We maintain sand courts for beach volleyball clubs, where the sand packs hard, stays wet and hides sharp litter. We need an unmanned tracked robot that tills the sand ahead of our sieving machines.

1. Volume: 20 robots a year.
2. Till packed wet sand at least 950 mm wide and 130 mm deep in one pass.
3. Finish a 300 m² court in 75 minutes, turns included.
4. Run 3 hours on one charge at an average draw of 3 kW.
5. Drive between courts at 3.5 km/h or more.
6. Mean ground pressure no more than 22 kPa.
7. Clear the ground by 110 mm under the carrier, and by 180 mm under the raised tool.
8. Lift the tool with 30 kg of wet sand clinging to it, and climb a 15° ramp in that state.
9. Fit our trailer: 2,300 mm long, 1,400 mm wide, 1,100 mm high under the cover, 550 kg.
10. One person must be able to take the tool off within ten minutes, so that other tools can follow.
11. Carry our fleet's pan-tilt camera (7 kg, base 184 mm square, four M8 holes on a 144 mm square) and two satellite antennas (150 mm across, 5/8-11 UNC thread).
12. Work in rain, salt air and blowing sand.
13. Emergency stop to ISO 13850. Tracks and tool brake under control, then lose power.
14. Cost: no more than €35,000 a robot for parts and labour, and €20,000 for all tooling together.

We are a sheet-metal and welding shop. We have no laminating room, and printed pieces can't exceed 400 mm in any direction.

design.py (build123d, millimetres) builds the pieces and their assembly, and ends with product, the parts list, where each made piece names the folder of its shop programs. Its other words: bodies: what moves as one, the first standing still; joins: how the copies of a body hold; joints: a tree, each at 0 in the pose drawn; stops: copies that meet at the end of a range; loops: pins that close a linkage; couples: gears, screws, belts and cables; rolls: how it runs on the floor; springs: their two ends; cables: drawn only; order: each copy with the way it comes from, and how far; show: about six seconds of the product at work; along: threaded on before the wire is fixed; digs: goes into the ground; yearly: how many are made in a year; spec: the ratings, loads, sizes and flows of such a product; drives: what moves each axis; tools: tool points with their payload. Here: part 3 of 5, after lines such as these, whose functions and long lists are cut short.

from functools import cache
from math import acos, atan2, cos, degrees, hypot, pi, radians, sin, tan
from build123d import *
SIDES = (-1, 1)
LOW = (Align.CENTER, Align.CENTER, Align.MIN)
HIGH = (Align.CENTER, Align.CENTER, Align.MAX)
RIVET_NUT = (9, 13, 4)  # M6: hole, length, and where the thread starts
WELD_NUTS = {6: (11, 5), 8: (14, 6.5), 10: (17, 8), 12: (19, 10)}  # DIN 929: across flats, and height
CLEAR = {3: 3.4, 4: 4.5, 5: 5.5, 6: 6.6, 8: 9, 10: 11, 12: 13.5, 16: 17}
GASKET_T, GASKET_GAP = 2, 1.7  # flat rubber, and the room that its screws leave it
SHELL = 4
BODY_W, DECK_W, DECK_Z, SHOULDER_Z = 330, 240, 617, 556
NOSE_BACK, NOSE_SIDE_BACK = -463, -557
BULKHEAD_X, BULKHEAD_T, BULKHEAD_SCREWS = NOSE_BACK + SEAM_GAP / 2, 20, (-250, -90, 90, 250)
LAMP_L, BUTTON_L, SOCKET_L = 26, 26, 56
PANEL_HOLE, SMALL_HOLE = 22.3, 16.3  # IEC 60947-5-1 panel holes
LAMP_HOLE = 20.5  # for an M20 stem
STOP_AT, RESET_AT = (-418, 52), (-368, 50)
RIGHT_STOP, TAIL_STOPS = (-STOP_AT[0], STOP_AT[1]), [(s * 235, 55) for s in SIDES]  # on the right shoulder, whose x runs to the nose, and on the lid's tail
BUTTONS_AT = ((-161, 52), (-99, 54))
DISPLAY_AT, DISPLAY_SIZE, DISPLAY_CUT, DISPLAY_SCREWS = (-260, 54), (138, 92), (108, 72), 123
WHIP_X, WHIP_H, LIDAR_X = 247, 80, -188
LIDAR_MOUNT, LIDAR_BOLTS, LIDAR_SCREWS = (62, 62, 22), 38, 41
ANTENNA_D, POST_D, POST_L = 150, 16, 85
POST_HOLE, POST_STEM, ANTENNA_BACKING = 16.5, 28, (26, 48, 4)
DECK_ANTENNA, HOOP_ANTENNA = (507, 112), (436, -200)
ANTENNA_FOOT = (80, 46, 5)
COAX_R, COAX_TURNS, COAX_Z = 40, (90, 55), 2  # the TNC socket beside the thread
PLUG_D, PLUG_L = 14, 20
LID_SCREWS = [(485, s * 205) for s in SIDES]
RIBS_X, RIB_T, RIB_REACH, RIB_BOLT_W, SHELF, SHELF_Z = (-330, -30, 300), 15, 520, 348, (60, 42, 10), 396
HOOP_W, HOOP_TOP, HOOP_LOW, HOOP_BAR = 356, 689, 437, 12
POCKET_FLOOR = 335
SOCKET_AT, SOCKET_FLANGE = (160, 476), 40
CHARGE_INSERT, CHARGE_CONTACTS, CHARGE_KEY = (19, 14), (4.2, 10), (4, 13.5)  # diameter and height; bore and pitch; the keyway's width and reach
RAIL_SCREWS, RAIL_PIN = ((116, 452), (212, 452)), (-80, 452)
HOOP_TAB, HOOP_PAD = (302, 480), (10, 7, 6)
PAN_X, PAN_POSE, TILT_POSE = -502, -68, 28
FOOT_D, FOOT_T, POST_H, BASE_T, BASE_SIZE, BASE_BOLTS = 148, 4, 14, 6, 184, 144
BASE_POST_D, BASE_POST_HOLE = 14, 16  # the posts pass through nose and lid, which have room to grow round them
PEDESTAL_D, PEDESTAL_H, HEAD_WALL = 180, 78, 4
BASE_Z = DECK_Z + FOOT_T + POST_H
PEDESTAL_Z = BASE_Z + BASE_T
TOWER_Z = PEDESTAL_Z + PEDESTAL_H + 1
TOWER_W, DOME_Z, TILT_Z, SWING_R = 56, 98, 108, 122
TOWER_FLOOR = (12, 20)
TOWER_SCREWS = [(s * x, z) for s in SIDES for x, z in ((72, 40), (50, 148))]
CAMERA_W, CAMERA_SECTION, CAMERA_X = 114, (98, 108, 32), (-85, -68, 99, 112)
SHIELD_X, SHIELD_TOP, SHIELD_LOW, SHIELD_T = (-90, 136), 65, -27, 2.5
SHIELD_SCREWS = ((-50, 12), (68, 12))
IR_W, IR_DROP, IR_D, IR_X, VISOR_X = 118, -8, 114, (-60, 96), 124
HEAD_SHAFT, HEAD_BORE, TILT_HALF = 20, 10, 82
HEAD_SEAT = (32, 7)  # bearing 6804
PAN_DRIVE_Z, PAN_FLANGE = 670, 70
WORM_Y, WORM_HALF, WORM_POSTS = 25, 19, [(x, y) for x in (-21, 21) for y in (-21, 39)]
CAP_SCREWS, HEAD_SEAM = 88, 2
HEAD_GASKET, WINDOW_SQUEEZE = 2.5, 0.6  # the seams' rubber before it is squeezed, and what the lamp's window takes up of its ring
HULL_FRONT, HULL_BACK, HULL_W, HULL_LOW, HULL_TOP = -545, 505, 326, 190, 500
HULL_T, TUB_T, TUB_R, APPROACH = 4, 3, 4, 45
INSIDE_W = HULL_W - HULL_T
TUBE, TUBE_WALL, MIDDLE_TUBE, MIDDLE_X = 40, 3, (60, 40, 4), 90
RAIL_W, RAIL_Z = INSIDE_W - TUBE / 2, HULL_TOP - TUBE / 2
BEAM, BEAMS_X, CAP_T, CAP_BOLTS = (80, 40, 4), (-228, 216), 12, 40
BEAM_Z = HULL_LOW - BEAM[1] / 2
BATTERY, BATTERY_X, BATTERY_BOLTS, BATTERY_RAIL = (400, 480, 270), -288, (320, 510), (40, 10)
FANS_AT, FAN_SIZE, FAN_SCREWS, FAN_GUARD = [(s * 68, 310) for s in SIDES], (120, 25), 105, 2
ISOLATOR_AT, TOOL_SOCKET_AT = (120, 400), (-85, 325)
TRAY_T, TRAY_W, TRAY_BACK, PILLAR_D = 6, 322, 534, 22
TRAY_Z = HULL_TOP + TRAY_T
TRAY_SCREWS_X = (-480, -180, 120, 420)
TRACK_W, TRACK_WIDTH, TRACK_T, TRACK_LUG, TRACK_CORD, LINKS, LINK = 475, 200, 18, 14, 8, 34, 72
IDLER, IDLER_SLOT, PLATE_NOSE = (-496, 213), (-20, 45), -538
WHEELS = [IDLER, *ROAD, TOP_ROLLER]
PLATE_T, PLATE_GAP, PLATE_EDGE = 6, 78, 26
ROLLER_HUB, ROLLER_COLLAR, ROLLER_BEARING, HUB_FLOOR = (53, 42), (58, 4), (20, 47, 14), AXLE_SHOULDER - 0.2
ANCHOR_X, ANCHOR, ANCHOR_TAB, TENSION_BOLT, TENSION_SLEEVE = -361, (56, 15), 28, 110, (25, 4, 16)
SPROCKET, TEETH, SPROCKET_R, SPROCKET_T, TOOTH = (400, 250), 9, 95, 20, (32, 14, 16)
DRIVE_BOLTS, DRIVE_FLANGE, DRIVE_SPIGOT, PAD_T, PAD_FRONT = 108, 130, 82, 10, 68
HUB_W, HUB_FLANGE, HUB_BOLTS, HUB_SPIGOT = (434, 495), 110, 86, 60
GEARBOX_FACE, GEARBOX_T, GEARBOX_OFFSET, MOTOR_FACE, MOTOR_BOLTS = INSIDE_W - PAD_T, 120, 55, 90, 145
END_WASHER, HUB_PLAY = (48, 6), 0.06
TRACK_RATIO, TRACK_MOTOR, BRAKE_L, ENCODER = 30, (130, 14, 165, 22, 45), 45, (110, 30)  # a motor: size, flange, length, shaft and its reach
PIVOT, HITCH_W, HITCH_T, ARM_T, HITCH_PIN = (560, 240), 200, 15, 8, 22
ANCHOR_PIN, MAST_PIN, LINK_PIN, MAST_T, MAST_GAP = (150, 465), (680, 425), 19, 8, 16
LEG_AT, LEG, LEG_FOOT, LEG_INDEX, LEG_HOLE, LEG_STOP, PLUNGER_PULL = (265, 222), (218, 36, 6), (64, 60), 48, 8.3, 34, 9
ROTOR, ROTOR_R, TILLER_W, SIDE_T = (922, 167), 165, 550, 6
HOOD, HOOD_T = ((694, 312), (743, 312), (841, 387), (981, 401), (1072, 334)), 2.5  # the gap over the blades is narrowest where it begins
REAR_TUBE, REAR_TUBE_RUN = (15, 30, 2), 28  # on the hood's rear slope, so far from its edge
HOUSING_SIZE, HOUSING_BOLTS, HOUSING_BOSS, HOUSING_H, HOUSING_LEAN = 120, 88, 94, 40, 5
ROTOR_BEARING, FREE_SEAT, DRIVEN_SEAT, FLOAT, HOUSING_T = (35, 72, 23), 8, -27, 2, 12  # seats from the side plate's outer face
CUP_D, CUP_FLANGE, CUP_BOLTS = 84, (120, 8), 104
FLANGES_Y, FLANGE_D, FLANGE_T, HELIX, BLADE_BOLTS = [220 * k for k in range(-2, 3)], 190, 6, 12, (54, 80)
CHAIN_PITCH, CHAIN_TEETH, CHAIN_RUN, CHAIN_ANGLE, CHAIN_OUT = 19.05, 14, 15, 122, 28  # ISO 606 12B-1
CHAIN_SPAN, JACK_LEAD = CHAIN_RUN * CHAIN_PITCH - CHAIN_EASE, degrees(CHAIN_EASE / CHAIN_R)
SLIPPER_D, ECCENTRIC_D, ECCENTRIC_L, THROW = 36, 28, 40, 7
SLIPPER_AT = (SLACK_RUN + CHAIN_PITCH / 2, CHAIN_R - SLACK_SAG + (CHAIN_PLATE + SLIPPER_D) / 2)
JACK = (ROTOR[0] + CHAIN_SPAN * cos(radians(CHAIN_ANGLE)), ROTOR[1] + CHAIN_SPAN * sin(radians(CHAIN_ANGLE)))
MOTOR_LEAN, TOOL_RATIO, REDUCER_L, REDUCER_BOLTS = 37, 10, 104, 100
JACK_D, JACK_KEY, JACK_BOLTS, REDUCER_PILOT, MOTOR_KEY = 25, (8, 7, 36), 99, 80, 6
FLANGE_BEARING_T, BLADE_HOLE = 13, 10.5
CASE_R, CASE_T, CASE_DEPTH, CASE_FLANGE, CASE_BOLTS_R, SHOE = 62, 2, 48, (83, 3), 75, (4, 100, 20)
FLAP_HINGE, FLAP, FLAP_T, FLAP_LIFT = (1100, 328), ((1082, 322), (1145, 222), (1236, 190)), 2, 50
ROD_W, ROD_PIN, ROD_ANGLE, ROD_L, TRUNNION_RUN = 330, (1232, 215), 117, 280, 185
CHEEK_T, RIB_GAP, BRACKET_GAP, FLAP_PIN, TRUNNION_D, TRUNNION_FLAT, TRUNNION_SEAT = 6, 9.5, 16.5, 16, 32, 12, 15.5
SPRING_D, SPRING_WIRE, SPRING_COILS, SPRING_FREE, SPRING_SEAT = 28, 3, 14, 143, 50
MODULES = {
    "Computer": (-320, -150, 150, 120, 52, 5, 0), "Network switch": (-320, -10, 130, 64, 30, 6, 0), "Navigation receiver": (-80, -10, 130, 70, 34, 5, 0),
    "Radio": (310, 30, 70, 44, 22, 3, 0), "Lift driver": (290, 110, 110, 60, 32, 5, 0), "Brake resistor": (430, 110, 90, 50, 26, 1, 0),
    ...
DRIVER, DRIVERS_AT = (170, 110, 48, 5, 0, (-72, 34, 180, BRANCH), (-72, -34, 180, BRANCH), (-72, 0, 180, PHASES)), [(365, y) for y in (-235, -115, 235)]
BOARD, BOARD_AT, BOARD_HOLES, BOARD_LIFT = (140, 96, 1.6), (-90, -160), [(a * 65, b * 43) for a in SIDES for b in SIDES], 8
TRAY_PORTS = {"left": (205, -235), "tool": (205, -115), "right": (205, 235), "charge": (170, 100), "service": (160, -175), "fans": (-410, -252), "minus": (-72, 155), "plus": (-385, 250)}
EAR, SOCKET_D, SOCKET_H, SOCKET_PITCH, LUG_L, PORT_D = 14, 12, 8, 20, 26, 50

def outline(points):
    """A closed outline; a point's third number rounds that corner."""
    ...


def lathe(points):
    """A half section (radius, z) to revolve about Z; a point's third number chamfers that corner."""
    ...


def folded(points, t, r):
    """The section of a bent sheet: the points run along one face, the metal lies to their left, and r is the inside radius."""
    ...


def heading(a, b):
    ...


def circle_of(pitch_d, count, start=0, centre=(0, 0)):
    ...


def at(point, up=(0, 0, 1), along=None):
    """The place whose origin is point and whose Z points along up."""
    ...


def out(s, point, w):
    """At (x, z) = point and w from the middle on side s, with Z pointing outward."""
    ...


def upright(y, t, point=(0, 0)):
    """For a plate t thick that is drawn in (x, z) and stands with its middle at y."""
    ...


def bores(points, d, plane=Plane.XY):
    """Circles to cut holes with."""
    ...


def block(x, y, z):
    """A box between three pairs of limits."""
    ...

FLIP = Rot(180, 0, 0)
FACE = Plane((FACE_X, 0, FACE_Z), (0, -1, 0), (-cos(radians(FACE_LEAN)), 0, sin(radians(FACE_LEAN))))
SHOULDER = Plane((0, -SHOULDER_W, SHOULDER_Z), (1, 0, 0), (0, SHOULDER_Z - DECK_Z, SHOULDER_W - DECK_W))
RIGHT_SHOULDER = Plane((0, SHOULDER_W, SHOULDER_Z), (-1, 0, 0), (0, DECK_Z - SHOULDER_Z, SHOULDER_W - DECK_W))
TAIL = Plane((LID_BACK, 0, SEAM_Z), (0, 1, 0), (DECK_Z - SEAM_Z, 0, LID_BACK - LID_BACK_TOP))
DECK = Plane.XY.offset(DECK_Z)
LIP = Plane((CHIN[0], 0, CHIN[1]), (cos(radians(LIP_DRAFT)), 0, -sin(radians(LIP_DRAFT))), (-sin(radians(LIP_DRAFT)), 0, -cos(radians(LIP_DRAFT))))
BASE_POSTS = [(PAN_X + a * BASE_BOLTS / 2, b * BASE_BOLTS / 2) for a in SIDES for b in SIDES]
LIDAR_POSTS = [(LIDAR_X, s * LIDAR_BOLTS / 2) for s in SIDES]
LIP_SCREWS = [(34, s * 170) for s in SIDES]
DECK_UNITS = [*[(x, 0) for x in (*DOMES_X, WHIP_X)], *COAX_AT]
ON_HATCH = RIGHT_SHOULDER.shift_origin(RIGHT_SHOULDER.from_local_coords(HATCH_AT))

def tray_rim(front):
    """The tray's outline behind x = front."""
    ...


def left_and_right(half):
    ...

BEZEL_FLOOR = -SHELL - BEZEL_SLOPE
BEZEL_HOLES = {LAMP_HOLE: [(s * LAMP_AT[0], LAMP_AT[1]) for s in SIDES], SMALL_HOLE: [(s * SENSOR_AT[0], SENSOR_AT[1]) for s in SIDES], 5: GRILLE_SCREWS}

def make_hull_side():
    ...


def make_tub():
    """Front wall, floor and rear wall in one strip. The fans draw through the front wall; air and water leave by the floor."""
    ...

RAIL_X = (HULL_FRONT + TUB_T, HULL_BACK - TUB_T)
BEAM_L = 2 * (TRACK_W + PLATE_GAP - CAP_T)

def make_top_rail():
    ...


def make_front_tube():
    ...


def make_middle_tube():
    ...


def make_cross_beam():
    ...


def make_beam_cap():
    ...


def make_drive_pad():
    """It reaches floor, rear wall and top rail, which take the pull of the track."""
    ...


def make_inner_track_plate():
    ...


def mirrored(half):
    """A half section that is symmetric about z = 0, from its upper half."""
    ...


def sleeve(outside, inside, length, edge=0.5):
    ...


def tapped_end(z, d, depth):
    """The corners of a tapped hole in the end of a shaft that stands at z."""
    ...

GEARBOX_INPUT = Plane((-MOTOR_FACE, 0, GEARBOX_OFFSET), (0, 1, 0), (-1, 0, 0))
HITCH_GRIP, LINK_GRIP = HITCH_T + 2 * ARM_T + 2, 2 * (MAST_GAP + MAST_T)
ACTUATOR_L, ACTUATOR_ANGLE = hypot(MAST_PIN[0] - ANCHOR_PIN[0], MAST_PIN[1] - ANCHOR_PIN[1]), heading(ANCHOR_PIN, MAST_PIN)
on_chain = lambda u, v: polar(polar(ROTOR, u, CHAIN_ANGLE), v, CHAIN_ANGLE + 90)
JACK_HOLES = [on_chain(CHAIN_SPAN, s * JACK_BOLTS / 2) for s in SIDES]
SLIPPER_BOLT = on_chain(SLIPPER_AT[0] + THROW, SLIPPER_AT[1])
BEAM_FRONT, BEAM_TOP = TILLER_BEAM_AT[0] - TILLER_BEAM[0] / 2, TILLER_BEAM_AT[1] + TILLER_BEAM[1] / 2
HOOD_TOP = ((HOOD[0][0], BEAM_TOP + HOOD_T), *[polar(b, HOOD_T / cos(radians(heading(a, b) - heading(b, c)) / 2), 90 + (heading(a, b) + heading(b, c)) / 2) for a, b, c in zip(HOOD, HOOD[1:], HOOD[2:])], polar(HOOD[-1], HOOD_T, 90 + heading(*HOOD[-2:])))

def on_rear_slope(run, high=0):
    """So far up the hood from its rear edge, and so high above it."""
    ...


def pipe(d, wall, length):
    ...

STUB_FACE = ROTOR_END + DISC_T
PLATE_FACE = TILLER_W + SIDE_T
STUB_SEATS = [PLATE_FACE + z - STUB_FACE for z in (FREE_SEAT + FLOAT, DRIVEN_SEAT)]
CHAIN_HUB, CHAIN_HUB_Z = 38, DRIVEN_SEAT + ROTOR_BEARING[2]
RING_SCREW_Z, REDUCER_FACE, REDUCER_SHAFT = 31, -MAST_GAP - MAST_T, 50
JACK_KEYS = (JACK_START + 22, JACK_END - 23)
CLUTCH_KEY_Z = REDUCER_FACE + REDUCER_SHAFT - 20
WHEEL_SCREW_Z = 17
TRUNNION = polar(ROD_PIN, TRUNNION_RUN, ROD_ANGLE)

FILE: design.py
def make_spring_bracket():
    """It stands on the hood and the rear tube"""
    (x, z), (a, b), (high, wide, wall) = FLAP_HINGE, TRUNNION, REAR_TUBE
    toe = REAR_TUBE_RUN + wide - 2 * wall
    foot = [on_rear_slope(toe, high + 2 * wall), on_rear_slope(toe, high), (*on_rear_slope(REAR_TUBE_RUN, high), 1.5 * wall), on_rear_slope(REAR_TUBE_RUN)]
    with BuildPart() as bracket:
        with BuildSketch():
            add(outline([*foot, HOOD_TOP[-1], (x - 16, z - 6, 8), (x + 2, z - 17, 10), (a + 25, b - 22, 22), (a + 25, b + 25, 22), (a - 25, b + 25, 22)]))
            add(bores([FLAP_HINGE], FLAP_PIN + 0.2), mode=Mode.SUBTRACT)
            add(bores([TRUNNION], TRUNNION_D + 0.3), mode=Mode.SUBTRACT)
        extrude(amount=CHEEK_T)
    return bracket.part


def grooved_pin(half):
    """Head on z = 0, and a groove for a DIN 6799 clip beyond the grip"""
    r, grip = FLAP_PIN / 2 - 0.03, 2 * half + 0.3
    with BuildPart() as pin:
        revolve(lathe([(0, 4), (11, 4, 1), (11, 0), (r, 0), (r, -grip), (6, -grip), (6, -grip - 1.35), (r, -grip - 1.35), (r, -grip - 5, 1), (0, -grip - 5)]), Axis.Z)
    return pin.part


def make_flap_pin():
    return grooved_pin(BRACKET_GAP + CHEEK_T)


def make_rod_pin():
    return grooved_pin(RIB_GAP + CHEEK_T)


def make_trunnion():
    """The spring rod slides through it along X"""
    half = BRACKET_GAP + CHEEK_T + 1
    with BuildPart() as trunnion:
        revolve(lathe([(0, -half), (TRUNNION_D / 2, -half, 1), (TRUNNION_D / 2, half, 1), (0, half)]), Axis.Z)
        for s in SIDES:
            add(block((s * TRUNNION_FLAT, s * TRUNNION_D), (-20, 20), (-TRUNNION_SEAT, TRUNNION_SEAT)), mode=Mode.SUBTRACT)
        extrude(bores([(0, 0)], 16.5, Plane.YZ), TRUNNION_D, both=True, mode=Mode.SUBTRACT)
    return trunnion.part


def make_spring_rod():
    """DIN 444 eye bolt M16, from its eye along Z."""
    with BuildPart() as rod:
        revolve(lathe([(0, 10), (8, 10), (8, ROD_L, 1.5), (0, ROD_L)]), Axis.Z)
        extrude(bores([(0, 0)], 32, Plane.XZ), 8.5, both=True)
        extrude(bores([(0, 0)], FLAP_PIN + 0.05, Plane.XZ), 10, both=True, mode=Mode.SUBTRACT)
    return rod.part


SPRING_L = TRUNNION_RUN - TRUNNION_FLAT - SPRING_SEAT


def make_flap_spring():
    return pipe(SPRING_D, SPRING_WIRE, SPRING_L)


# ---------------------------------------------------------------- camera head; all above the foot and its posts is one sealed unit, as it is sold

BASE_HOLES = [(x - PAN_X, y) for x, y in BASE_POSTS]
PAN_SEATS = (PEDESTAL_H - 28, PEDESTAL_H - HEAD_SEAT[1])


def make_camera_foot():
    """The camera's base rests on its rim, and so holds nose and lid down on the pillars."""
    with BuildPart() as foot:
        with BuildSketch():
            RectangleRounded(BASE_SIZE - 14, BASE_SIZE - 14, 13)
        extrude(amount=FOOT_T)
        Cylinder(FOOT_D / 2, FOOT_T + POST_H, align=LOW)
        with Locations((0, 0, FOOT_T)):
            Cylinder(FOOT_D / 2 - 4, POST_H, align=LOW, mode=Mode.SUBTRACT)
        Cylinder(15, 20, mode=Mode.SUBTRACT)
        extrude(bores(BASE_HOLES, BASE_POST_D + 1), FOOT_T, mode=Mode.SUBTRACT)
    return foot.part


def make_camera_post():
    """It stands on its pillar, so that the screw clamps metal only. Neutral silicone seals the gap round it in the shell, and isn't drawn"""
    return sleeve(BASE_POST_D, 8.5, SHELL + FOOT_T + POST_H)


GLAND_L = 15


def make_camera_base():
    """Its leads leave by the gland in the middle."""
    with BuildPart() as base:
        with BuildSketch():
            RectangleRounded(BASE_SIZE, BASE_SIZE, 18)
            add(bores(BASE_HOLES, CLEAR[8]), mode=Mode.SUBTRACT)
        extrude(amount=BASE_T)
        Cylinder(14, GLAND_L, align=HIGH)
        with Locations((0, 0, BASE_T)):
            Cylinder(11, 18, align=HIGH, mode=Mode.SUBTRACT)
    return base.part


def make_pedestal():
    """A cup with the pan bearings in its roof and the pan drive hanging inside."""
    r, (seat, high), drive = PEDESTAL_D / 2, HEAD_SEAT, PAN_DRIVE_Z + WORM_HALF - PEDESTAL_Z
    with BuildPart() as pedestal:
        revolve(lathe([(r - HEAD_WALL, 0), (r, 0), (r, PEDESTAL_H, 3), (seat / 2, PEDESTAL_H, 0.4), (seat / 2, PAN_SEATS[1]), (14, PAN_SEATS[1]), (14, PAN_SEATS[0] + high), (seat / 2, PAN_SEATS[0] + high), (seat / 2, PAN_SEATS[0], 0.4),
                       (22, PAN_SEATS[0]), (22, PEDESTAL_H - 6), (r - HEAD_WALL, PEDESTAL_H - 6)]), Axis.Z)
        extrude(bores(WORM_POSTS, 11, Plane.XY.offset(drive)), PEDESTAL_H - drive - 2)
    return pedestal.part


PAN_WHEEL_Z = PAN_DRIVE_Z - TOWER_Z


def make_pan_shaft():
    """z is from the tower's underside"""
    r, end, top = HEAD_SHAFT / 2, PAN_WHEEL_Z - WORM_HALF - 1, TOWER_FLOOR[0]
    with BuildPart() as shaft:
        revolve(lathe([(HEAD_BORE / 2, end, 0.5), (r, end, 0.5), (r, -1), (11.8, -1), (11.8, top - 6), (PAN_FLANGE / 2, top - 6, 0.5), (PAN_FLANGE / 2, top, 0.5), (HEAD_BORE / 2, top, 1)]), Axis.Z)
    return shaft.part


def tower_body(inset=0):
    r = PEDESTAL_D / 2 - inset
    with BuildPart() as body:
        with BuildSketch(Plane.XZ):
            with BuildLine():
                Polyline((0, DOME_Z + r), (0, 0), (r, 0), (r, DOME_Z))
                CenterArc((0, DOME_Z), r, 0, 90)
            make_face()
        revolve(axis=Axis.Z)
        for s in SIDES:
            extrude(bores([(0, TILT_Z)], 2 * SWING_R + 200 * inset, Plane.XZ.offset(s * (TOWER_W - inset))), s * 50, mode=Mode.SUBTRACT)
    return body.part


TILT_DRIVE = at((0, 0, TILT_Z), (0, 1, 0), (0, 0, -1))
TILT_POSTS = [(-y, TILT_Z - x) for x, y in WORM_POSTS]
TOWER_GRIP = 8


@cache
def tower_shell():
    """With its floor, its bearing bosses and the posts of the tilt drive."""
    seam, flat, (low, high) = Plane.XZ, TOWER_W, TOWER_FLOOR
    with BuildPart() as inner:
        add(tower_body(HEAD_WALL))
        add(block((-100, 100), (-100, 100), (low, high)), mode=Mode.SUBTRACT)
        extrude(bores(TOWER_SCREWS, 14, seam), flat, both=True, mode=Mode.SUBTRACT)
        for s in SIDES:
            extrude(bores([(0, TILT_Z)], 44, seam.offset(-s * flat)), s * 11, mode=Mode.SUBTRACT)
        extrude(bores(TILT_POSTS, 11, seam.offset(-flat)), flat - WORM_HALF, mode=Mode.SUBTRACT)
    with BuildPart() as shell:
        add(tower_body())
        add(inner.part, mode=Mode.SUBTRACT)
        extrude(bores([(0, TILT_Z)], 28, seam), flat, both=True, mode=Mode.SUBTRACT)
        extrude(bores([(0, 0)], 16), high, mode=Mode.SUBTRACT)
        extrude(bores(TOWER_SCREWS, 4, seam), TOWER_GRIP, both=True, mode=Mode.SUBTRACT)
        for s in SIDES:
            extrude(bores([(0, TILT_Z)], HEAD_SEAT[0], seam.offset(-s * flat)), s * HEAD_SEAT[1], mode=Mode.SUBTRACT)
            extrude(bores(TOWER_SCREWS, 9, seam.offset(s * TOWER_GRIP)), s * 100, mode=Mode.SUBTRACT)
    return shell.part


def tower_half(s):
    """The half shell on side s of the pan axis."""
    with BuildPart() as half:
        add(tower_shell())
        add(block((-100, 100), (s * HEAD_SEAM / 2, s * 100), (0, 200)), mode=Mode.INTERSECT)
    return half.part


def make_tower_gasket():
    with BuildPart() as seam:
        with BuildSketch(Plane.XZ):
            for inset, mode in ((0.3, Mode.ADD), (HEAD_WALL, Mode.SUBTRACT)):
                with Locations((0, DOME_Z / 2)):
                    SlotCenterToCenter(DOME_Z, PEDESTAL_D - 2 * inset, rotation=90, mode=mode)
            split(bisect_by=Plane.XZ, keep=Keep.BOTTOM)
        extrude(amount=HEAD_GASKET / 2, both=True)
    return seam.part


def make_tower_left():
    return tower_half(1)


def make_tower_right():
    return tower_half(-1)


def make_tilt_shaft():
    return sleeve(HEAD_SHAFT, HEAD_BORE, 2 * TILT_HALF)


def housing_hub(s):
    """The boss by which a housing sits on the tilt shaft"""
    with BuildPart() as hub:
        extrude(bores([(0, 0)], 23.6, Plane.XZ.offset(-s * TOWER_W)), -s * 4)
        extrude(bores([(0, 0)], 40, Plane.XZ.offset(-s * (TOWER_W + 2))), -s * (TILT_HALF - TOWER_W - 2))
    return hub.part


def camera_section(x, inset=0):
    with BuildSketch(Plane.YZ.offset(x)) as section:
        with Locations((-CAMERA_W, 0)):
            RectangleRounded(CAMERA_SECTION[0] - 2 * inset, CAMERA_SECTION[1] - 2 * inset, CAMERA_SECTION[2] - inset)
    return section.sketch


CAP_HOLES = [(-CAMERA_W, s * CAP_SCREWS / 2) for s in SIDES]
BLOCK_X, BLOCK_HALF = (25, 95), 28
CAMERA_LOW, SHIELD_W = -CAMERA_SECTION[1] / 2, CAMERA_W + CAMERA_SECTION[0] / 2 + 1.5


def make_camera_housing():
    """Drawn about the tilt axis, looking along X."""
    _, start, end, _ = CAMERA_X
    with BuildPart() as housing:
        extrude(camera_section(start), end - start)
        extrude(camera_section(start, 3), end - start, mode=Mode.SUBTRACT)
        for low, high in ((CAP_SCREWS / 2 - 5, -CAMERA_LOW - 1), (CAMERA_LOW + 1, -BLOCK_HALF)):
            add(block((start, end), (-CAMERA_W - 6, -CAMERA_W + 6), (low, high)))
        add(housing_hub(-1))
        extrude(bores(SHIELD_SCREWS, 10, Plane.XZ.offset(SHIELD_W)), -12)
        extrude(bores([(0, 0)], HEAD_SHAFT, Plane.XZ), TILT_HALF, mode=Mode.SUBTRACT)
        extrude(bores(SHIELD_SCREWS, 3, Plane.XZ.offset(SHIELD_W)), -10, mode=Mode.SUBTRACT)
        for x, depth in ((start, 12), (end, -12)):
            extrude(bores(CAP_HOLES, 3, Plane.YZ.offset(x)), depth, mode=Mode.SUBTRACT)
    return housing.part


CAP_GRIP = 5


def camera_cap(seam, face):
    way = 1 if face > seam else -1
    with BuildPart() as cap:
        extrude(camera_section(seam + way * HEAD_SEAM), face - seam - way * HEAD_SEAM)
        fillet(cap.edges().group_by(Axis.X)[-(way > 0)], 5)
        extrude(camera_section(seam, 16), face - seam - 5 * way, mode=Mode.SUBTRACT)
        extrude(bores(CAP_HOLES, CLEAR[3], Plane.YZ.offset(seam)), face - seam, mode=Mode.SUBTRACT)
        extrude(bores(CAP_HOLES, 6.5, Plane.YZ.offset(seam + way * CAP_GRIP)), face - seam, mode=Mode.SUBTRACT)
    return cap.part


def make_camera_gasket():
    with BuildPart() as seam:
        extrude(camera_section(HEAD_SEAM / 2, 0.3), HEAD_GASKET / 2, both=True)
        extrude(camera_section(HEAD_SEAM / 2, 3), HEAD_GASKET / 2, both=True, mode=Mode.SUBTRACT)
    return seam.part


def make_camera_back():
    return camera_cap(CAMERA_X[1], CAMERA_X[0])


WINDOW_T, CAMERA_WINDOW, IR_WINDOW = 3, 56, 100


def make_camera_front():
    with BuildPart() as cap:
        add(camera_cap(*CAMERA_X[2:]))
        face = Plane.YZ.offset(CAMERA_X[3])
        extrude(bores([(-CAMERA_W, 0)], CAMERA_WINDOW + 0.4, face), -WINDOW_T, mode=Mode.SUBTRACT)
        extrude(bores([(-CAMERA_W, 0)], CAMERA_WINDOW - 10, face), -10, mode=Mode.SUBTRACT)
    return cap.part


def disc(d, t):
    with BuildPart() as part:
        Cylinder(d / 2, t, align=LOW)
    return part.part


def make_camera_window():
    return disc(CAMERA_WINDOW, WINDOW_T)


def make_sunshield():
    (back, front), inner = SHIELD_X, 2 * CAMERA_W - SHIELD_W
    with BuildPart() as shield:
        extrude(Plane.YZ.offset(back) * folded([(-SHIELD_W, SHIELD_LOW), (-SHIELD_W, SHIELD_TOP - SHIELD_T), (-inner, SHIELD_TOP - SHIELD_T), (-inner, 24)], SHIELD_T, 30), front - back, dir=(1, 0, 0))
        extrude(Plane.XZ * outline([(CAMERA_X[1], SHIELD_LOW), (CAMERA_X[2], SHIELD_LOW), (front, SHIELD_TOP + 1), (back, SHIELD_TOP + 1), (back, -12, 12)]), 300, both=True, mode=Mode.INTERSECT)
        extrude(bores(SHIELD_SCREWS, CLEAR[3], Plane.XZ.offset(SHIELD_W)), SHIELD_T, mode=Mode.SUBTRACT)
    return shield.part


IR_AXIS = at((0, IR_W, IR_DROP), (1, 0, 0))
IR_SHELF = 58


def make_lamp_housing():
    """The infrared lamp's drum and visor, drawn about the tilt axis and looking along X."""
    r, (back, front) = IR_D / 2, IR_X
    with BuildPart() as housing:
        with BuildSketch(Plane((0, IR_W, IR_DROP), (0, 1, 0), (0, 0, -1))):
            add(outline([(0, back), (r, back, 22), (r, VISOR_X), (r - 2.5, VISOR_X), (r - 2.5, front), (IR_WINDOW / 2 + 2.5, front), (IR_WINDOW / 2 + 2.5, front - WINDOW_T), (IR_WINDOW / 2 - 3, front - WINDOW_T), (IR_WINDOW / 2 - 3, front - 8),
                         (r - 3, front - 15), (r - 3, back + 3, 19), (0, back + 3)]))
        revolve(axis=Axis((0, IR_W, IR_DROP), (1, 0, 0)))
        extrude(Plane.XZ * outline([(front, IR_DROP - r - 1), (VISOR_X + 1, IR_DROP - r - 1), (VISOR_X + 1, IR_DROP + 20), (front, IR_DROP - 35)]), 300, both=True, mode=Mode.SUBTRACT)
        add(housing_hub(1))
        for s in SIDES:
            add(block((IR_SHELF - 14, IR_SHELF), (IR_W - 6, IR_W + 6), (IR_DROP + s * 36, IR_DROP + s * (r - 2))))
        extrude(bores([(0, 0)], HEAD_SHAFT, Plane.XZ), -TILT_HALF, mode=Mode.SUBTRACT)
    return housing.part


def make_lamp_window():
    return disc(IR_WINDOW - 2, WINDOW_T)


def make_camera_block():
    with BuildPart() as camera:
        add(block((BLOCK_X[0], BLOCK_X[1] - 14), (-CAMERA_W - 25, -CAMERA_W + 25), (-BLOCK_HALF, BLOCK_HALF)))
        add(block((BLOCK_X[0], BLOCK_X[1] - 8), (-CAMERA_W - 8, -CAMERA_W + 8), (-BLOCK_HALF, -18)))
        extrude(bores([(-CAMERA_W, 0)], 42, Plane.YZ.offset(BLOCK_X[1])), -15)
    return camera.part


def make_infrared_lamp():
    with BuildPart() as lamp:
        Cylinder(46, 3, align=LOW)
        with Locations((0, 0, 0), *[(*p, 0) for p in circle_of(50, 6)]):
            Cone(7, 11, 18, align=LOW)
    return lamp.part


def make_worm_drive():
    """Worm gearbox with its NEMA 17 stepper; the hollow output lies along Z."""
    with BuildPart() as case:
        extrude(outline([(-28, -28, 5), (28, -28, 5), (28, 46, 2), (-28, 46, 5)]), WORM_HALF, both=True)
        with BuildSketch(Plane.YZ.offset(28)):
            with Locations((WORM_Y, 0)):
                add(outline([(a * 21, b * 21, 4) for a, b in ((1, 1), (-1, 1), (-1, -1), (1, -1))]))
        extrude(amount=40)
        extrude(bores([(WORM_Y - 21, 0)], 8, Plane.YZ.offset(50)), 8)
        Cylinder(14.05, 2 * WORM_HALF, mode=Mode.SUBTRACT)
        Cylinder(19.7, 14.4, mode=Mode.SUBTRACT)
        extrude(bores([(WORM_Y, 0)], 11.2, Plane.YZ.offset(-20.2)), 60, mode=Mode.SUBTRACT)
        extrude(bores([(WORM_Y, 0)], 26.4, Plane.YZ.offset(33.8)), 28.4, mode=Mode.SUBTRACT)
    return case.part


def make_worm_rotor():
    with BuildPart() as rotor:
        extrude(bores([(WORM_Y, 0)], 11, Plane.YZ.offset(-20)), 60)
        extrude(bores([(WORM_Y, 0)], 26, Plane.YZ.offset(34)), 28)
    return rotor.part


def make_worm_wheel():
    with BuildPart() as wheel:
        Cylinder(14, 2 * WORM_HALF)
        Cylinder(19.2, 14)
        Cylinder(HEAD_SHAFT / 2, 2 * WORM_HALF, mode=Mode.SUBTRACT)
    return wheel.part


def make_slip_ring():
    with BuildPart() as ring:
        Cylinder(22, 2.5, align=LOW)
        Cylinder(11, 18, align=HIGH)
        with Locations((0, 0, -14.2)):
            Cylinder(5.05, 20, align=LOW, mode=Mode.SUBTRACT)
    return ring.part


# ---------------------------------------------------------------- deck gear

def make_lidar_mount():
    with BuildPart() as mount:
        with BuildSketch():
            RectangleRounded(*LIDAR_MOUNT[:2], 4)
        extrude(amount=LIDAR_MOUNT[2])
        bolts = [(0, y) for _, y in LIDAR_POSTS]
        for points, d in ((bolts, CLEAR[8]), ([(0, 0)], SMALL_HOLE)):
            extrude(bores(points, d), LIDAR_MOUNT[2], mode=Mode.SUBTRACT)
        extrude(bores(bolts, 17, Plane.XY.offset(8)), LIDAR_MOUNT[2], mode=Mode.SUBTRACT)
        extrude(bores(LIDAR_HOLES, 2.3, Plane.XY.offset(LIDAR_MOUNT[2])), -12, mode=Mode.SUBTRACT)
    return mount.part


LIDAR_HOLES = [(s * LIDAR_SCREWS / 2, s * LIDAR_SCREWS / 2) for s in SIDES]


def make_lidar():
    with BuildPart() as lidar:
        with BuildSketch():
            RectangleRounded(52, 52, 4)
        extrude(amount=18)
        with Locations((0, 0, 18)):
            add(Solid.revolve(lathe([(0, 0), (22.5, 0), (22.5, 10), (21, 11), (21, 21), (22.5, 22), (22.5, 32, 2), (0, 32)]).face(), 360, Axis.Z))
        Cylinder(PLUG_D / 2, PLUG_L, align=HIGH)  # its M12 plug
        extrude(bores(LIDAR_HOLES, CLEAR[3]), 18, mode=Mode.SUBTRACT)
    return lidar.part


def radome(z, high):
    with BuildPart() as dome:
        with BuildSketch(Plane.XZ):
            with BuildLine():
                Polyline((0, z + high), (0, z), (ANTENNA_D / 2, z), (ANTENNA_D / 2, z + 3))
                TangentArc((0, z + high), (ANTENNA_D / 2, z + 3), tangent=(1, 0))
            make_face()
        revolve(axis=Axis.Z)
    return dome.part


POST_THREAD = 15.88  # 5/8-11 UNC


def make_antenna():
    """A bowl with the TNC socket beside its thread, a seam, and the radome."""
    r = ANTENNA_D / 2
    with BuildPart() as antenna:
        revolve(lathe([(POST_THREAD / 2, 0), (16, 0), (22, 8), (40, 14), (50, 25), (r - 2, 28), (r - 2, 30), (r - 6, 30), (r - 6, 33), (0, 33), (0, 18), (POST_THREAD / 2, 18)]), Axis.Z)
        add(radome(33, 29))
        with Locations((COAX_R, 0, COAX_Z)):
            Cylinder(PLUG_D / 2, PLUG_L + 3, align=LOW)
    return antenna.part


def make_antenna_post():
    """M16 x 1.5 below, and 5/8-11 UNC above"""
    with BuildPart() as post:
        revolve(lathe([(0, -POST_STEM), (POST_D / 2, -POST_STEM, 1), (POST_D / 2, POST_L), (POST_THREAD / 2, POST_L), (POST_THREAD / 2, POST_L + 15, 1.5), (0, POST_L + 15)]), Axis.Z)
    return post.part


def post_plate(length, width, t):
    with BuildPart() as plate:
        with BuildSketch():
            RectangleRounded(length, width, 8)
            Circle(POST_HOLE / 2, mode=Mode.SUBTRACT)
        extrude(amount=t)
    return plate.part


def make_antenna_foot():
    return post_plate(*ANTENNA_FOOT)


def make_antenna_backing():
    """Bonded under the deck, with a nut welded on, so that the post unscrews from above"""
    return post_plate(*ANTENNA_BACKING)


def panel_unit(front, thread, length):
    """A unit for a round panel hole: its front as a half section above z = 0, its thread below."""
    with BuildPart() as unit:
        revolve(lathe([(0, -length), (thread / 2, -length, 0.6), (thread / 2, 0), *front]), Axis.Z)
    return unit.part


def make_dome():
    with BuildPart() as dome:
        add(panel_unit([(ANTENNA_D / 2 - 3, 0), (ANTENNA_D / 2 - 3, 3), (0, 3)], 16, 16))
        add(radome(3, 26))
    return dome.part


def make_whip():
    return panel_unit([(10, 0), (10, 12), (6, 18), (4, WHIP_H, 2), (0, WHIP_H)], 16, 16)


def make_coax_bulkhead():
    """With the plug of the outer lead on it"""
    return panel_unit([(11, 0), (11, 3), (PLUG_D / 2, 3), (PLUG_D / 2, PLUG_L, 1), (0, PLUG_L)], 16, 16)


def make_head_lamp():
    return panel_unit([(18, 0), (18, 5, 1), (15, 5), (10, 8), (0, 9)], 20, LAMP_L)


def make_front_sensor():
    return panel_unit([(11, 0), (11, 3, 1), (0, 3)], 16, LAMP_L)


def make_reset_button():
    return panel_unit([(11, 0), (11, 4), (9, 4), (9, 14, 2), (0, 14)], 16, BUTTON_L)


def make_button():
    return panel_unit([(13, 0), (13, 2, 1), (9.5, 2), (9.5, 4, 1), (0, 4)], 22, BUTTON_L)


def socket_shell():
    """A square flange, a round shroud, and a flip lid that stands open above it."""
    half = SOCKET_FLANGE / 2
    with BuildPart() as socket:
        add(panel_unit([(15, 0), (15, 16, 1), (12, 16), (12, 5), (0, 5)], 20, SOCKET_L))
        with BuildSketch():
            RectangleRounded(SOCKET_FLANGE, SOCKET_FLANGE, 3)
        extrude(amount=5)
        add(block((-8, 8), (half - 5, half), (0, 14)))
        with BuildSketch(Plane.XZ.offset(-half)):
            with Locations((0, 27)):
                RectangleRounded(32, 30, 10)
        extrude(amount=4)
    return socket.part


def make_side_socket():
    """On the left: Ethernet for service, on four pins."""
    with BuildPart() as socket:
        add(socket_shell())
        extrude(bores(circle_of(12, 4, 45), 3), 12)
    return socket.part


def make_charge_socket():
    """On the right. Its live contacts lie sunk in an insert, and the key of the charger's plug finds its way here only"""
    (d, high), (bore, pitch), (width, reach) = CHARGE_INSERT, CHARGE_CONTACTS, CHARGE_KEY
    with BuildPart() as socket:
        add(socket_shell())
        add(block((-width / 2, width / 2), (-reach, 0), (5, 2 * high)), mode=Mode.SUBTRACT)
        Cylinder(d / 2, high, align=LOW)
        extrude(bores(circle_of(pitch, 2), bore), high, mode=Mode.SUBTRACT)
    return socket.part

def make_stop_guard():
    """The yellow collar, with a finger gap at each side."""
    with BuildPart() as guard:
        add(panel_unit([(27, 0), (30, 30), (27, 30), (24.5, 8), (0, 8)], 22, BUTTON_L))
        extrude(bores([(0, 38)], 46, Plane.XZ), 40, both=True, mode=Mode.SUBTRACT)
    return guard.part


def make_mushroom():
    with BuildPart() as cap:
        with BuildSketch(Plane.XZ):
            add(outline([(0, 8), (11, 8), (11, 16), (20, 18, 1), (20, 28, 4), (8, 32, 20), (0, 32)]))
        revolve(axis=Axis.Z)
    return cap.part


def make_display():
    with BuildPart() as display:
        with BuildSketch():
            RectangleRounded(*DISPLAY_SIZE, 4)
        extrude(amount=7)
        chamfer(display.edges().group_by(Axis.Z)[-1], 1.5)
        with BuildSketch():
            RectangleRounded(DISPLAY_CUT[0] - 2, DISPLAY_CUT[1] - 2, 5)
        extrude(amount=-22)
        add(block((-52, 52), (-36, 36), (5.5, 8)), mode=Mode.SUBTRACT)
        extrude(bores([(s * DISPLAY_SCREWS / 2, 0) for s in SIDES], 4), 5.5, mode=Mode.SUBTRACT)
    return display.part


def make_screen():
    with BuildPart() as screen:
        Box(104, 72, 1, align=LOW)
    return screen.part


def wall_unit(front):
    """A unit on the rear wall, with a flange for two screws."""
    with BuildPart() as unit:
        with BuildSketch():
            SlotOverall(72, 52)
            add(bores([(s * 28, 0) for s in SIDES], CLEAR[5]), mode=Mode.SUBTRACT)
        extrude(amount=5)
        Cylinder(20, 36, align=HIGH)
        Cylinder(19, 22, align=LOW)
        if front:
            Box(10, 46, 34, align=LOW)
    return unit.part


TOOL_THREAD, TOOL_PLUG_L, TOOL_OUTLET = (12, 22), 75, (38, 53, 25)  # the outlet: diameter, distance from the wall, and reach


def make_tool_plug():
    """It is screwed onto the socket by its ring, and its outlet points to the left"""
    (start, face), (d, z, reach) = TOOL_THREAD, TOOL_OUTLET
    with BuildPart() as plug:
        revolve(lathe([(19, start), (22, start, 1), (22, face + 10, 1), (20, face + 10), (20, TOOL_PLUG_L, 1), (0, TOOL_PLUG_L), (0, face), (19, face)]), Axis.Z)
        extrude(bores([(0, z)], d, Plane.YZ), -reach)
    return plug.part


FAN_CORNERS = [(a * FAN_SCREWS / 2, b * FAN_SCREWS / 2) for a in SIDES for b in SIDES]


def make_fan():
    """With its finger guard. The fans keep hull and electrics under filtered air."""
    size, deep = FAN_SIZE
    with BuildPart() as fan:
        with BuildSketch():
            RectangleRounded(size, size, 6)
            Circle(size / 2 - 3, mode=Mode.SUBTRACT)
            add(bores(FAN_CORNERS, CLEAR[4]), mode=Mode.SUBTRACT)
        extrude(amount=deep + FAN_GUARD)
        Cylinder(21, deep + FAN_GUARD, align=LOW)
        with Locations(*[Rot(0, 0, 360 * k / 7) * Pos(36, 0, 13) * Rot(28, 0, 0) for k in range(7)]):
            Box(36, 26, 1.5)
        with BuildSketch(Plane.XY.offset(deep)):
            for r in (49, 40, 31):
                Circle(r)
                Circle(r - 2, mode=Mode.SUBTRACT)
            for angle in (0, 90):
                Rectangle(size - 2, 4, rotation=angle)
        extrude(amount=FAN_GUARD)
    return fan.part


# ---------------------------------------------------------------- electrics, all

def module_holes(length, width):
    holes = [(a * (length + EAR) / 2, b * (width / 2 - 8)) for a in SIDES for b in SIDES]
    return holes if width > 100 else holes[::3]


def module_sockets(count, row):
    return [(SOCKET_PITCH * (k - (count - 1) / 2), row) for k in range(count)]


def lug_size(d):
    return d + 4


def module(length, width, height, count, row, *lugs):
    """A boxed unit with ears to screw it down by. On top are a row of small plugs, and flat right-angle ones for the heavy leads."""
    with BuildPart() as unit:
        with BuildSketch():
            RectangleRounded(length + 2 * EAR, width, 4)
            add(bores(module_holes(length, width), CLEAR[4]), mode=Mode.SUBTRACT)
        extrude(amount=3)
        Box(length, width, height, align=LOW)
        for s in SIDES if width > 70 else ():
            add([block((-length / 2 + 24, length / 2), (s * y, s * (y + 4)), (height - 8, height)) for y in range(16, int(width / 2) - 6, 8)], mode=Mode.SUBTRACT)
        if count:
            extrude(bores(module_sockets(count, row), SOCKET_D, Plane.XY.offset(height)), SOCKET_H)
        for x, y, angle, d in lugs:
            half = lug_size(d) / 2
            extrude(Pos(x, y, height) * Rot(0, 0, angle) * left_and_right([(-half, half, half - 1), (LUG_L, half)]), 2 * half, dir=(0, 0, 1))
    return unit.part


ALL_MODULES = [*MODULES.values(), *[(*p, *DRIVER) for p in DRIVERS_AT]]
MODULE_SCREWS = [(x + a, y + b) for x, y, length, width, *_ in ALL_MODULES for a, b in module_holes(length, width)]
PILLARS = [*BASE_POSTS, *LIDAR_POSTS, *LID_SCREWS]
TRAY_SCREWS = [(x, s * RAIL_W) for s in SIDES for x in TRAY_SCREWS_X]
BULKHEAD_HOLES = [(BULKHEAD_X, y) for y in BULKHEAD_SCREWS]
BOARD_POSTS = [(BOARD_AT[0] + x, BOARD_AT[1] + y) for x, y in BOARD_HOLES]


def make_tray():
    """The hull's lid, which carries the electrics and the deck."""
    nose = BASE_POSTS[0][0] - 16
    with BuildPart() as tray:
        with BuildSketch():
            add(left_and_right([(nose, 95, 10), (HULL_FRONT, 130, 10), (HULL_FRONT, TRAY_W - 6, 5), *tray_rim(NOSE_BACK)]))
            for points, d in ((MODULE_SCREWS, 4), (PILLARS, CLEAR[8]), (TRAY_SCREWS, CLEAR[6]), (BOARD_POSTS, 3), (TRAY_PORTS.values(), PORT_D), (BULKHEAD_HOLES, CLEAR[4])):
                add(bores(points, d), mode=Mode.SUBTRACT)
        extrude(amount=TRAY_T)
    return tray.part


def grommet(hole, bore, t):
    """For a hole in a plate that stands t high on z = 0."""
    r, wall = hole / 2, (hole - bore) / 2
    with BuildPart() as part:
        revolve(lathe([(bore / 2, -2), (r + 0.8, -2), (r + 0.8, 0), (r, 0), (r, t), (r + wall, t), (r + wall, t + 2, 1), (bore / 2, t + 2, 1)]), Axis.Z)
    return part.part


PILLAR_L = DECK_Z - SHELL - TRAY_Z


def make_pillar():
    with BuildPart() as pillar:
        revolve(lathe(mirrored([(PILLAR_D / 2, PILLAR_L / 2, 0.5), *tapped_end(PILLAR_L / 2, 8, 20)])), Axis.Z)
    return pillar.part


def make_controller_board():
    with BuildPart() as board:
        with BuildSketch():
            Rectangle(*BOARD[:2])
            add(bores(BOARD_HOLES, 3.2), mode=Mode.SUBTRACT)
        extrude(amount=BOARD[2])
    return board.part


BATTERY_TERMINALS, BATTERY_LUG = [(BATTERY[0] / 2, y, 197) for y in (111, 155)], 26


def make_battery():
    """With a lifting eye at each end, and both terminals on its back."""
    length, width, high = BATTERY
    with BuildPart() as battery:
        Box(length, width, high, align=LOW)
        fillet(battery.edges().filter_by(Axis.Z), 8)
        with BuildSketch():
            RectangleRounded(length - 40, BATTERY_BOLTS[1] + 24, 6)
            add(bores([(a * BATTERY_BOLTS[0] / 2, b * BATTERY_BOLTS[1] / 2) for a in SIDES for b in SIDES], CLEAR[8]), mode=Mode.SUBTRACT)
        extrude(amount=4)
        with BuildSketch(Plane.XZ):
            with Locations(*[(s * (length / 2 - 50), high) for s in SIDES]):
                Circle(22)
        extrude(amount=4, both=True)
        extrude(bores([(s * (length / 2 - 50), high + 9) for s in SIDES], 16, Plane.XZ), 4, both=True, mode=Mode.SUBTRACT)
        add([block((x, x + BATTERY_LUG), (y - 11, y + 11), (z - 11, z + 11)) for x, y, z in BATTERY_TERMINALS])
    return battery.part


# ---------------------------------------------------------------- standard parts

def hexagon(flats, z=0):
    with BuildSketch(Plane.XY.offset(z)) as sketch:
        RegularPolygon(flats / 2, 6, major_radius=False)
    return sketch.sketch


CAP_HEADS, FLATS = {3: 5.5, 4: 7, 5: 8.5, 6: 10, 8: 13, 10: 16, 12: 18}, {4: 7, 5: 8, 8: 13, 10: 16, 12: 18, 16: 24, 20: 30, 22: 27}


@cache
def screw(standard, d, length):
    """ISO4762, ISO4017, ISO7380, ISO4026 or TAPPING, with the face that bears on z = 0."""
    r = d / 2
    tip = [(0, -length), (0.1 * d, -length), (r, 0.8 * d - length)] if standard == "TAPPING" else [(0, -length), (r, -length, min(0.6, 0.12 * d))]
    head = {"ISO4762": lambda: [(CAP_HEADS[d] / 2, 0), (CAP_HEADS[d] / 2, d, d / 10), (0, d)], "ISO7380": lambda: [(0.875 * d, 0), (0.875 * d, 0.08 * d), (0.79 * d, 0.22 * d), (0.36 * d, 0.55 * d), (0, 0.55 * d)],
            "TAPPING": lambda: [(0.95 * d, 0), (0.95 * d, 0.48 * d), (0.62 * d, 0.83 * d), (0, 0.83 * d)]}.get(standard, lambda: [(0, 0)])()
    with BuildPart() as part:
        revolve(lathe([*tip, (r, 0), *head]), Axis.Z)
        if standard == "ISO4017":
            extrude(hexagon(FLATS[d]), {8: 5.3, 10: 6.4, 12: 7.5, 16: 10}[d])
        else:
            extrude(hexagon(d * (0.75 if standard == "ISO4762" else 0.5), head[-1][1]), -0.4 * d, mode=Mode.SUBTRACT)
    return part.part


@cache
def nut(d, high, insert=0):
    with BuildPart() as part:
        extrude(hexagon(FLATS[d]), high)
        if insert:
            with Locations((0, 0, high)):
                Cone(0.47 * FLATS[d], 0.4 * FLATS[d], insert, align=LOW)
        Cylinder(d / 2, 100, mode=Mode.SUBTRACT)
    return part.part


@cache
def ring(bore, outside, high):
    return pipe(outside, (outside - bore) / 2, high)


def bearing_rings(bore, outside, high):
    race = bore + 0.32 * (outside - bore)
    return ring(bore, race, high), ring(race + 0.4, outside, high)


def ball_bearing(bore, outside, high):
    """The row of balls is drawn as a bead on the inner ring, which lies in the outer ring's groove"""
    inner, outer = bearing_rings(bore, outside, high)
    race, ball = bore + 0.32 * (outside - bore), (outside - bore) / 8
    bead, groove = (Pos(0, 0, high / 2) * Torus(race / 2, ball / 2 + gap) for gap in (0, 0.05))
    return inner + bead, outer - groove


def circlip(bore, outside, high, gap):
    with BuildPart() as clip:
        add(ring(bore, outside, high))
        Box(outside, gap, 2 * high, align=(Align.MIN, Align.CENTER, Align.CENTER), mode=Mode.SUBTRACT)
    return clip.part


def lip_seal(bore, outside, high):
    with BuildPart() as seal:
        revolve(lathe([(outside / 2, 0, 0.5), (outside / 2, high), (bore / 2 + 2, high), (bore / 2, high / 2), (bore / 2, high / 2 - 1), (bore / 2 + 3, 1), (bore / 2 + 4, high - 2), (outside / 2 - 2, high - 2), (outside / 2 - 2, 0)]), Axis.Z)
    return seal.part


def dowel(d, length):
    with BuildPart() as pin:
        revolve(lathe([(0, 0), (d / 2, 0, d / 10), (d / 2, length, d / 10), (0, length)]), Axis.Z)
    return pin.part


def parallel_key(width, high, length):
    """DIN 6885 A, lying along Z with its underside on x = 0."""
    with BuildPart() as part:
        with BuildSketch(Plane((0, 0, 0), (0, 0, 1), (1, 0, 0))):
            SlotOverall(length, width)
        extrude(amount=high)
    return part.part


def weld_nut(d):
    flats, high = WELD_NUTS[d]
    with BuildPart() as part:
        extrude(hexagon(flats), high)
        Cylinder(d / 2, high, align=LOW, mode=Mode.SUBTRACT)
    return part.part


def rivet_nut(d=6):
    """Flush with z = 0. Its thin head and the bulge that it is set by aren't drawn"""
    hole, length, plain = RIVET_NUT
    with BuildPart() as part:
        revolve(lathe([(d / 2 + 0.6, 0), (hole / 2, 0), (hole / 2, -length, 0.4), (d / 2, -length), (d / 2, -plain), (d / 2 + 0.6, -plain)]), Axis.Z)
    return part.part


def make_standoff():
    with BuildPart() as part:
        extrude(hexagon(5.5), BOARD_LIFT)
        Cylinder(1.5, 5, align=HIGH)
        with Locations((0, 0, 1.5)):
            Cylinder(1.5, BOARD_LIFT, align=LOW, mode=Mode.SUBTRACT)
    return part.part


# ---------------------------------------------------------------- places

def each(piece, places):
    return [place * piece for place in places]


def holes(places, points, z=0, under=False):
    """For screws: these points at height z of each place, driven from above or from under."""
    return [place * Pos(x, y, z) * (FLIP if under else Location()) for place in places for x, y, *_ in points]


def raised(places, z):
    return holes(places, [(0, 0)], z)


def both_ends(places, z):
    return [place * end * Pos(0, 0, z) for place in places for end in (Location(), FLIP)]


def turned(s, point, w, angle):
    """As out(), with X at this angle from the tail upward."""
    return out(s, point, w) * Rot(0, 0, -s * angle)


def pair(w, t, point=(0, 0)):
    """Left and right of a plate t thick, from w outward."""
    return [upright(s * (w + t / 2), t, point) for s in SIDES]


def cheeks(w, gap, t):
    """Two plates t thick on each side of the robot, gap away from w."""
    return [upright(s * w + a * (gap + t / 2), t) for s in SIDES for a in SIDES]


def keys(places, shaft_d, depth, *heights):
    return [place * Pos(shaft_d / 2 - depth, 0, z) for place in places for z in heights]


HERE, SIDEWAYS, ACROSS, ALONG_X = Location(), upright(0, 0), Rot(0, 0, 90), Rot(0, 90, 0)
AXLES = [out(s, p, TRACK_W) for s in SIDES for p in WHEELS]
IDLERS = [upright(s * TRACK_W, 0, IDLER) for s in SIDES]
TENSIONERS = [place * ALONG_X for place in IDLERS]
ANCHOR_RUN = ANCHOR_X - IDLER[0]
DRIVES = [out(s, SPROCKET, 0) for s in SIDES]
GEARBOX_W = GEARBOX_FACE - GEARBOX_T / 2
GEARBOXES = [Pos(SPROCKET[0], s * GEARBOX_W, SPROCKET[1]) for s in SIDES]
MOTORS = [place * Location(GEARBOX_INPUT) * FLIP for place in GEARBOXES]
ENCODERS = raised(MOTORS, -TRACK_MOTOR[2] - BRAKE_L)
HITCH_PINS = [out(s, PIVOT, HITCH_W + HITCH_GRIP / 2) for s in SIDES]
LINK_PINS = [turned(-1, p, LINK_GRIP / 2, angle) for p, angle in ((ANCHOR_PIN, 180), (MAST_PIN, -90))]
ACTUATOR = turned(-1, ANCHOR_PIN, 0, ACTUATOR_ANGLE)

ROTOR_TURN = CHAIN_ANGLE - 90
FLANGES = [turned(-1, ROTOR, -y, ROTOR_TURN + HELIX * k) for k, y in enumerate(FLANGES_Y)]
LEFT_BLADES, RIGHT_BLADES = ([place * Rot(0, 0, 120 * k + 30 + 30 * s) * Pos(0, 0, -s * FLANGE_T / 2) for place in FLANGES for k in range(3)] for s in SIDES)
BLADE_HOLES = [(r, 0) for r in BLADE_BOLTS]
STUBS = [turned(s, ROTOR, STUB_FACE, ROTOR_TURN) for s in SIDES]
STUB_ENDS = [place * Pos(0, 0, z + ROTOR_BEARING[2] + hub) for place, z, hub in zip(STUBS, STUB_SEATS, (0, CHAIN_HUB))]
HOUSING, CUP = (turned(s, ROTOR, PLATE_FACE, HOUSING_LEAN) for s in SIDES)
HOUSING_SEATS, CUP_SEATS = holes([HOUSING], circle_of(HOUSING_BOLTS * 2 ** 0.5, 4, 45), HOUSING_T), holes([CUP], circle_of(CUP_BOLTS, 4, 45), CUP_FLANGE[1])
ROTOR_BEARINGS = [HOUSING * Pos(0, 0, FREE_SEAT + FLOAT), CUP * Pos(0, 0, DRIVEN_SEAT)]
END_SEATS = raised(raised(DRIVES, HUB_W[1]) + STUB_ENDS, END_WASHER[1])
CROSS_SHAFT = turned(1, JACK, 0, ROTOR_TURN + JACK_LEAD)
REDUCER = turned(1, JACK, REDUCER_FACE, MOTOR_LEAN - 90)
TOOL_DRIVE = REDUCER * Pos(0, 0, -REDUCER_L)
CHAIN_SIDE = turned(1, ROTOR, PLATE_FACE, CHAIN_ANGLE)
CASE_FOOT = CHAIN_SIDE * Pos(0, 0, GASKET_GAP + CASE_FLANGE[1])
JACK_BEARING = turned(1, JACK, TILLER_W, ROTOR_TURN) * FLIP
JACK_WHEEL = CROSS_SHAFT * Pos(0, 0, PLATE_FACE + CHAIN_HUB_Z)
JACK_SEATS = [out(1, p, TILLER_W - FLANGE_BEARING_T) * FLIP for p in JACK_HOLES]
HUB_SCREWS = [place * Pos(-JACK_D / 2 - 12, 0, z) * Rot(0, -90, 0) for place, z in ((CROSS_SHAFT, CLUTCH_KEY_Z), (CROSS_SHAFT, JACK_KEYS[0]), (JACK_WHEEL, WHEEL_SCREW_Z))]
REAR_TUBE_AT = turned(-1, on_rear_slope(REAR_TUBE_RUN + REAR_TUBE[1] / 2, REAR_TUBE[0] / 2), 0, heading(*HOOD[:-3:-1])) * ALONG_X
LEG_BRACKET = at((BEAM_FRONT - ARM_T, *LEG_AT), (-1, 0, 0))
PLUNGER = LEG_BRACKET * Pos(LEG_INDEX, 0, LEG[2])
SLIPPER = turned(1, on_chain(*SLIPPER_AT), PLATE_FACE, CHAIN_ANGLE)
FLAP_PINS = [out(s, FLAP_HINGE, ROD_W + BRACKET_GAP + CHEEK_T) for s in SIDES]
ROD_PINS = [out(s, ROD_PIN, ROD_W + RIB_GAP + CHEEK_T) for s in SIDES]
RODS = [turned(-1, ROD_PIN, -s * ROD_W, ROD_ANGLE) * ALONG_X * ACROSS for s in SIDES]

BASE, PEDESTAL, PAN_DRIVE = (Pos(PAN_X, 0, z) for z in (BASE_Z, PEDESTAL_Z, PAN_DRIVE_Z))
PAN = Pos(PAN_X, 0, TOWER_Z) * Rot(0, 0, PAN_POSE)
TILT = PAN * Pos(0, 0, TILT_Z) * Rot(0, -TILT_POSE, 0)
TILT_SHAFT = TILT * Rot(-90, 0, 0)
WORM_DRIVES = [PAN_DRIVE, PAN * TILT_DRIVE]
WORM_WHEELS = [PAN * Pos(0, 0, PAN_WHEEL_Z), TILT_SHAFT]
HEAD_BEARINGS = [PEDESTAL * Pos(0, 0, z) for z in PAN_SEATS] + both_ends([TILT_SHAFT], TOWER_W - HEAD_SEAT[1])
CAMERA_AXIS, LAMP_AXIS = TILT * at((0, -CAMERA_W, 0), (1, 0, 0)), TILT * IR_AXIS
CAP_POINTS = [(0, z) for _, z in CAP_HOLES]

ON_FACE, ON_SHOULDER, ON_DECK, ON_TRAY = Location(FACE), Location(SHOULDER), Location(DECK), Pos(0, 0, TRAY_Z)
LAMPS, SENSORS = (holes([ON_FACE], BEZEL_HOLES[d], BEZEL_FLOOR) for d in (LAMP_HOLE, SMALL_HOLE))
STOP, RESET, DISPLAY, *BUTTONS = holes([ON_SHOULDER], [STOP_AT, RESET_AT, DISPLAY_AT, *BUTTONS_AT])
STOPS = [STOP, *holes([Location(RIGHT_SHOULDER)], [RIGHT_STOP]), *holes([Location(TAIL)], TAIL_STOPS)]
DECK_PLACES = holes([ON_DECK], DECK_UNITS)
DOMES, WHIP, COAX_BULKHEADS = DECK_PLACES[:2], DECK_PLACES[2], DECK_PLACES[3:]
HATCH_PLACE, BULKHEAD = Location(ON_HATCH), at((BULKHEAD_X, 0, 0), (1, 0, 0))
POSTS = [Pos(*DECK_ANTENNA, DECK_Z), Pos(*HOOP_ANTENNA, HOOP_TOP + ANTENNA_FOOT[2])]
ANTENNAS = [place * Pos(0, 0, POST_L) * Rot(0, 0, turn) for place, turn in zip(POSTS, COAX_TURNS)]
BACKING = Pos(*DECK_ANTENNA, DECK_Z - SHELL - ANTENNA_BACKING[2])
LIDAR = Pos(LIDAR_X, 0, DECK_Z + LIDAR_MOUNT[2])
SIDE_SOCKETS = [at((SOCKET_AT[0], s * HULL_W, SOCKET_AT[1]), (0, s, 0), (-s, 0, 0)) for s in SIDES]
ISOLATOR, TOOL_SOCKET = (at((HULL_BACK, *p), (1, 0, 0)) for p in (ISOLATOR_AT, TOOL_SOCKET_AT))
FANS = [at((HULL_FRONT + TUB_T, *p), (1, 0, 0)) for p in FANS_AT]
BATTERY_AT = Pos(BATTERY_X, 0, HULL_LOW + TUB_T + BATTERY_RAIL[1])
WASHER_T, LOCK_T = 1.6, 2.5  # ISO 7089 M6 and M8, DIN 25201 M12
SLIPPER_SEAT, NOSE_SEATS, LIDAR_SEATS = out(1, SLIPPER_BOLT, PLATE_FACE + ECCENTRIC_L), holes([Location(LIP)], LIP_SCREWS[::-1]), holes([ON_DECK], LIDAR_POSTS, 8)
RAIL_SEATS, HOOP_SEATS = [out(s, p, POCKET_FLOOR) for s in SIDES for p in (RAIL_SCREWS[0], RAIL_PIN)], [out(s, RAIL_SCREWS[1], POCKET_FLOOR + 6) for s in SIDES]
SHELVES = [Pos(x, s * HULL_W, SHELF_Z - SHELF[2]) * Rot(0, 0, 90 - 90 * s) for s in SIDES for x in RIBS_X]
RIB_SEATS, LID_SEATS = holes(SHELVES, [(0, RIB_BOLT_W - HULL_W)], under=True), holes([ON_DECK], LID_SCREWS)
TAB_SEATS = [at((HULL_BACK + 8, s * HOOP_TAB[0], HOOP_TAB[1]), (1, 0, 0)) for s in SIDES]
CORNERS = [(a / 2, b / 2) for a in SIDES for b in SIDES]


def on_tray(name):
    x, y, *sizes = MODULES[name]
    return Pos(x, y, TRAY_Z) * module(*sizes)


if __name__ == "__main__":
    inner_6204, outer_6204 = ball_bearing(*ROLLER_BEARING)
    inner_6207, outer_6207 = ball_bearing(35, 72, 17)
    inner_2207, outer_2207 = ball_bearing(*ROTOR_BEARING)
    inner_6804, outer_6804 = bearing_rings(20, 32, 7)
    washer_m6, washer_m8, large_washer_m8, washer_m16, lock_nut_m16 = ring(6.4, 12, WASHER_T), ring(8.4, 16, WASHER_T), ring(8.4, 24, 2), ring(17, 30, 3), nut(16, 14.8, 4.8)
    assembly = Compound(children=[
        HERE * make_tub(),  # Tub-1
        *each(make_hull_side(), pair(INSIDE_W, HULL_T)),  # Hull side
        *each(make_drive_pad(), pair(GEARBOX_FACE, PAD_T, SPROCKET)),  # Drive pad
        *each(make_top_rail(), [Pos(0, s * RAIL_W, RAIL_Z) for s in SIDES]),  # Top rail
        Pos(RAIL_X[0] + TUBE / 2, 0, RAIL_Z) * ACROSS * make_front_tube(),  # Front tube-1
        Pos(MIDDLE_X, 0, RAIL_Z) * ACROSS * make_middle_tube(),  # Middle tube-1
        *each(make_cross_beam(), [Pos(x, 0, BEAM_Z) * ACROSS for x in BEAMS_X]),  # Cross beam
        *each(make_beam_cap(), [out(s, (x, BEAM_Z), BEAM_L / 2) for s in SIDES for x in BEAMS_X]),  # Beam cap
        *each(make_inner_track_plate(), pair(TRACK_W - PLATE_GAP - PLATE_T, PLATE_T)),  # Inner track plate
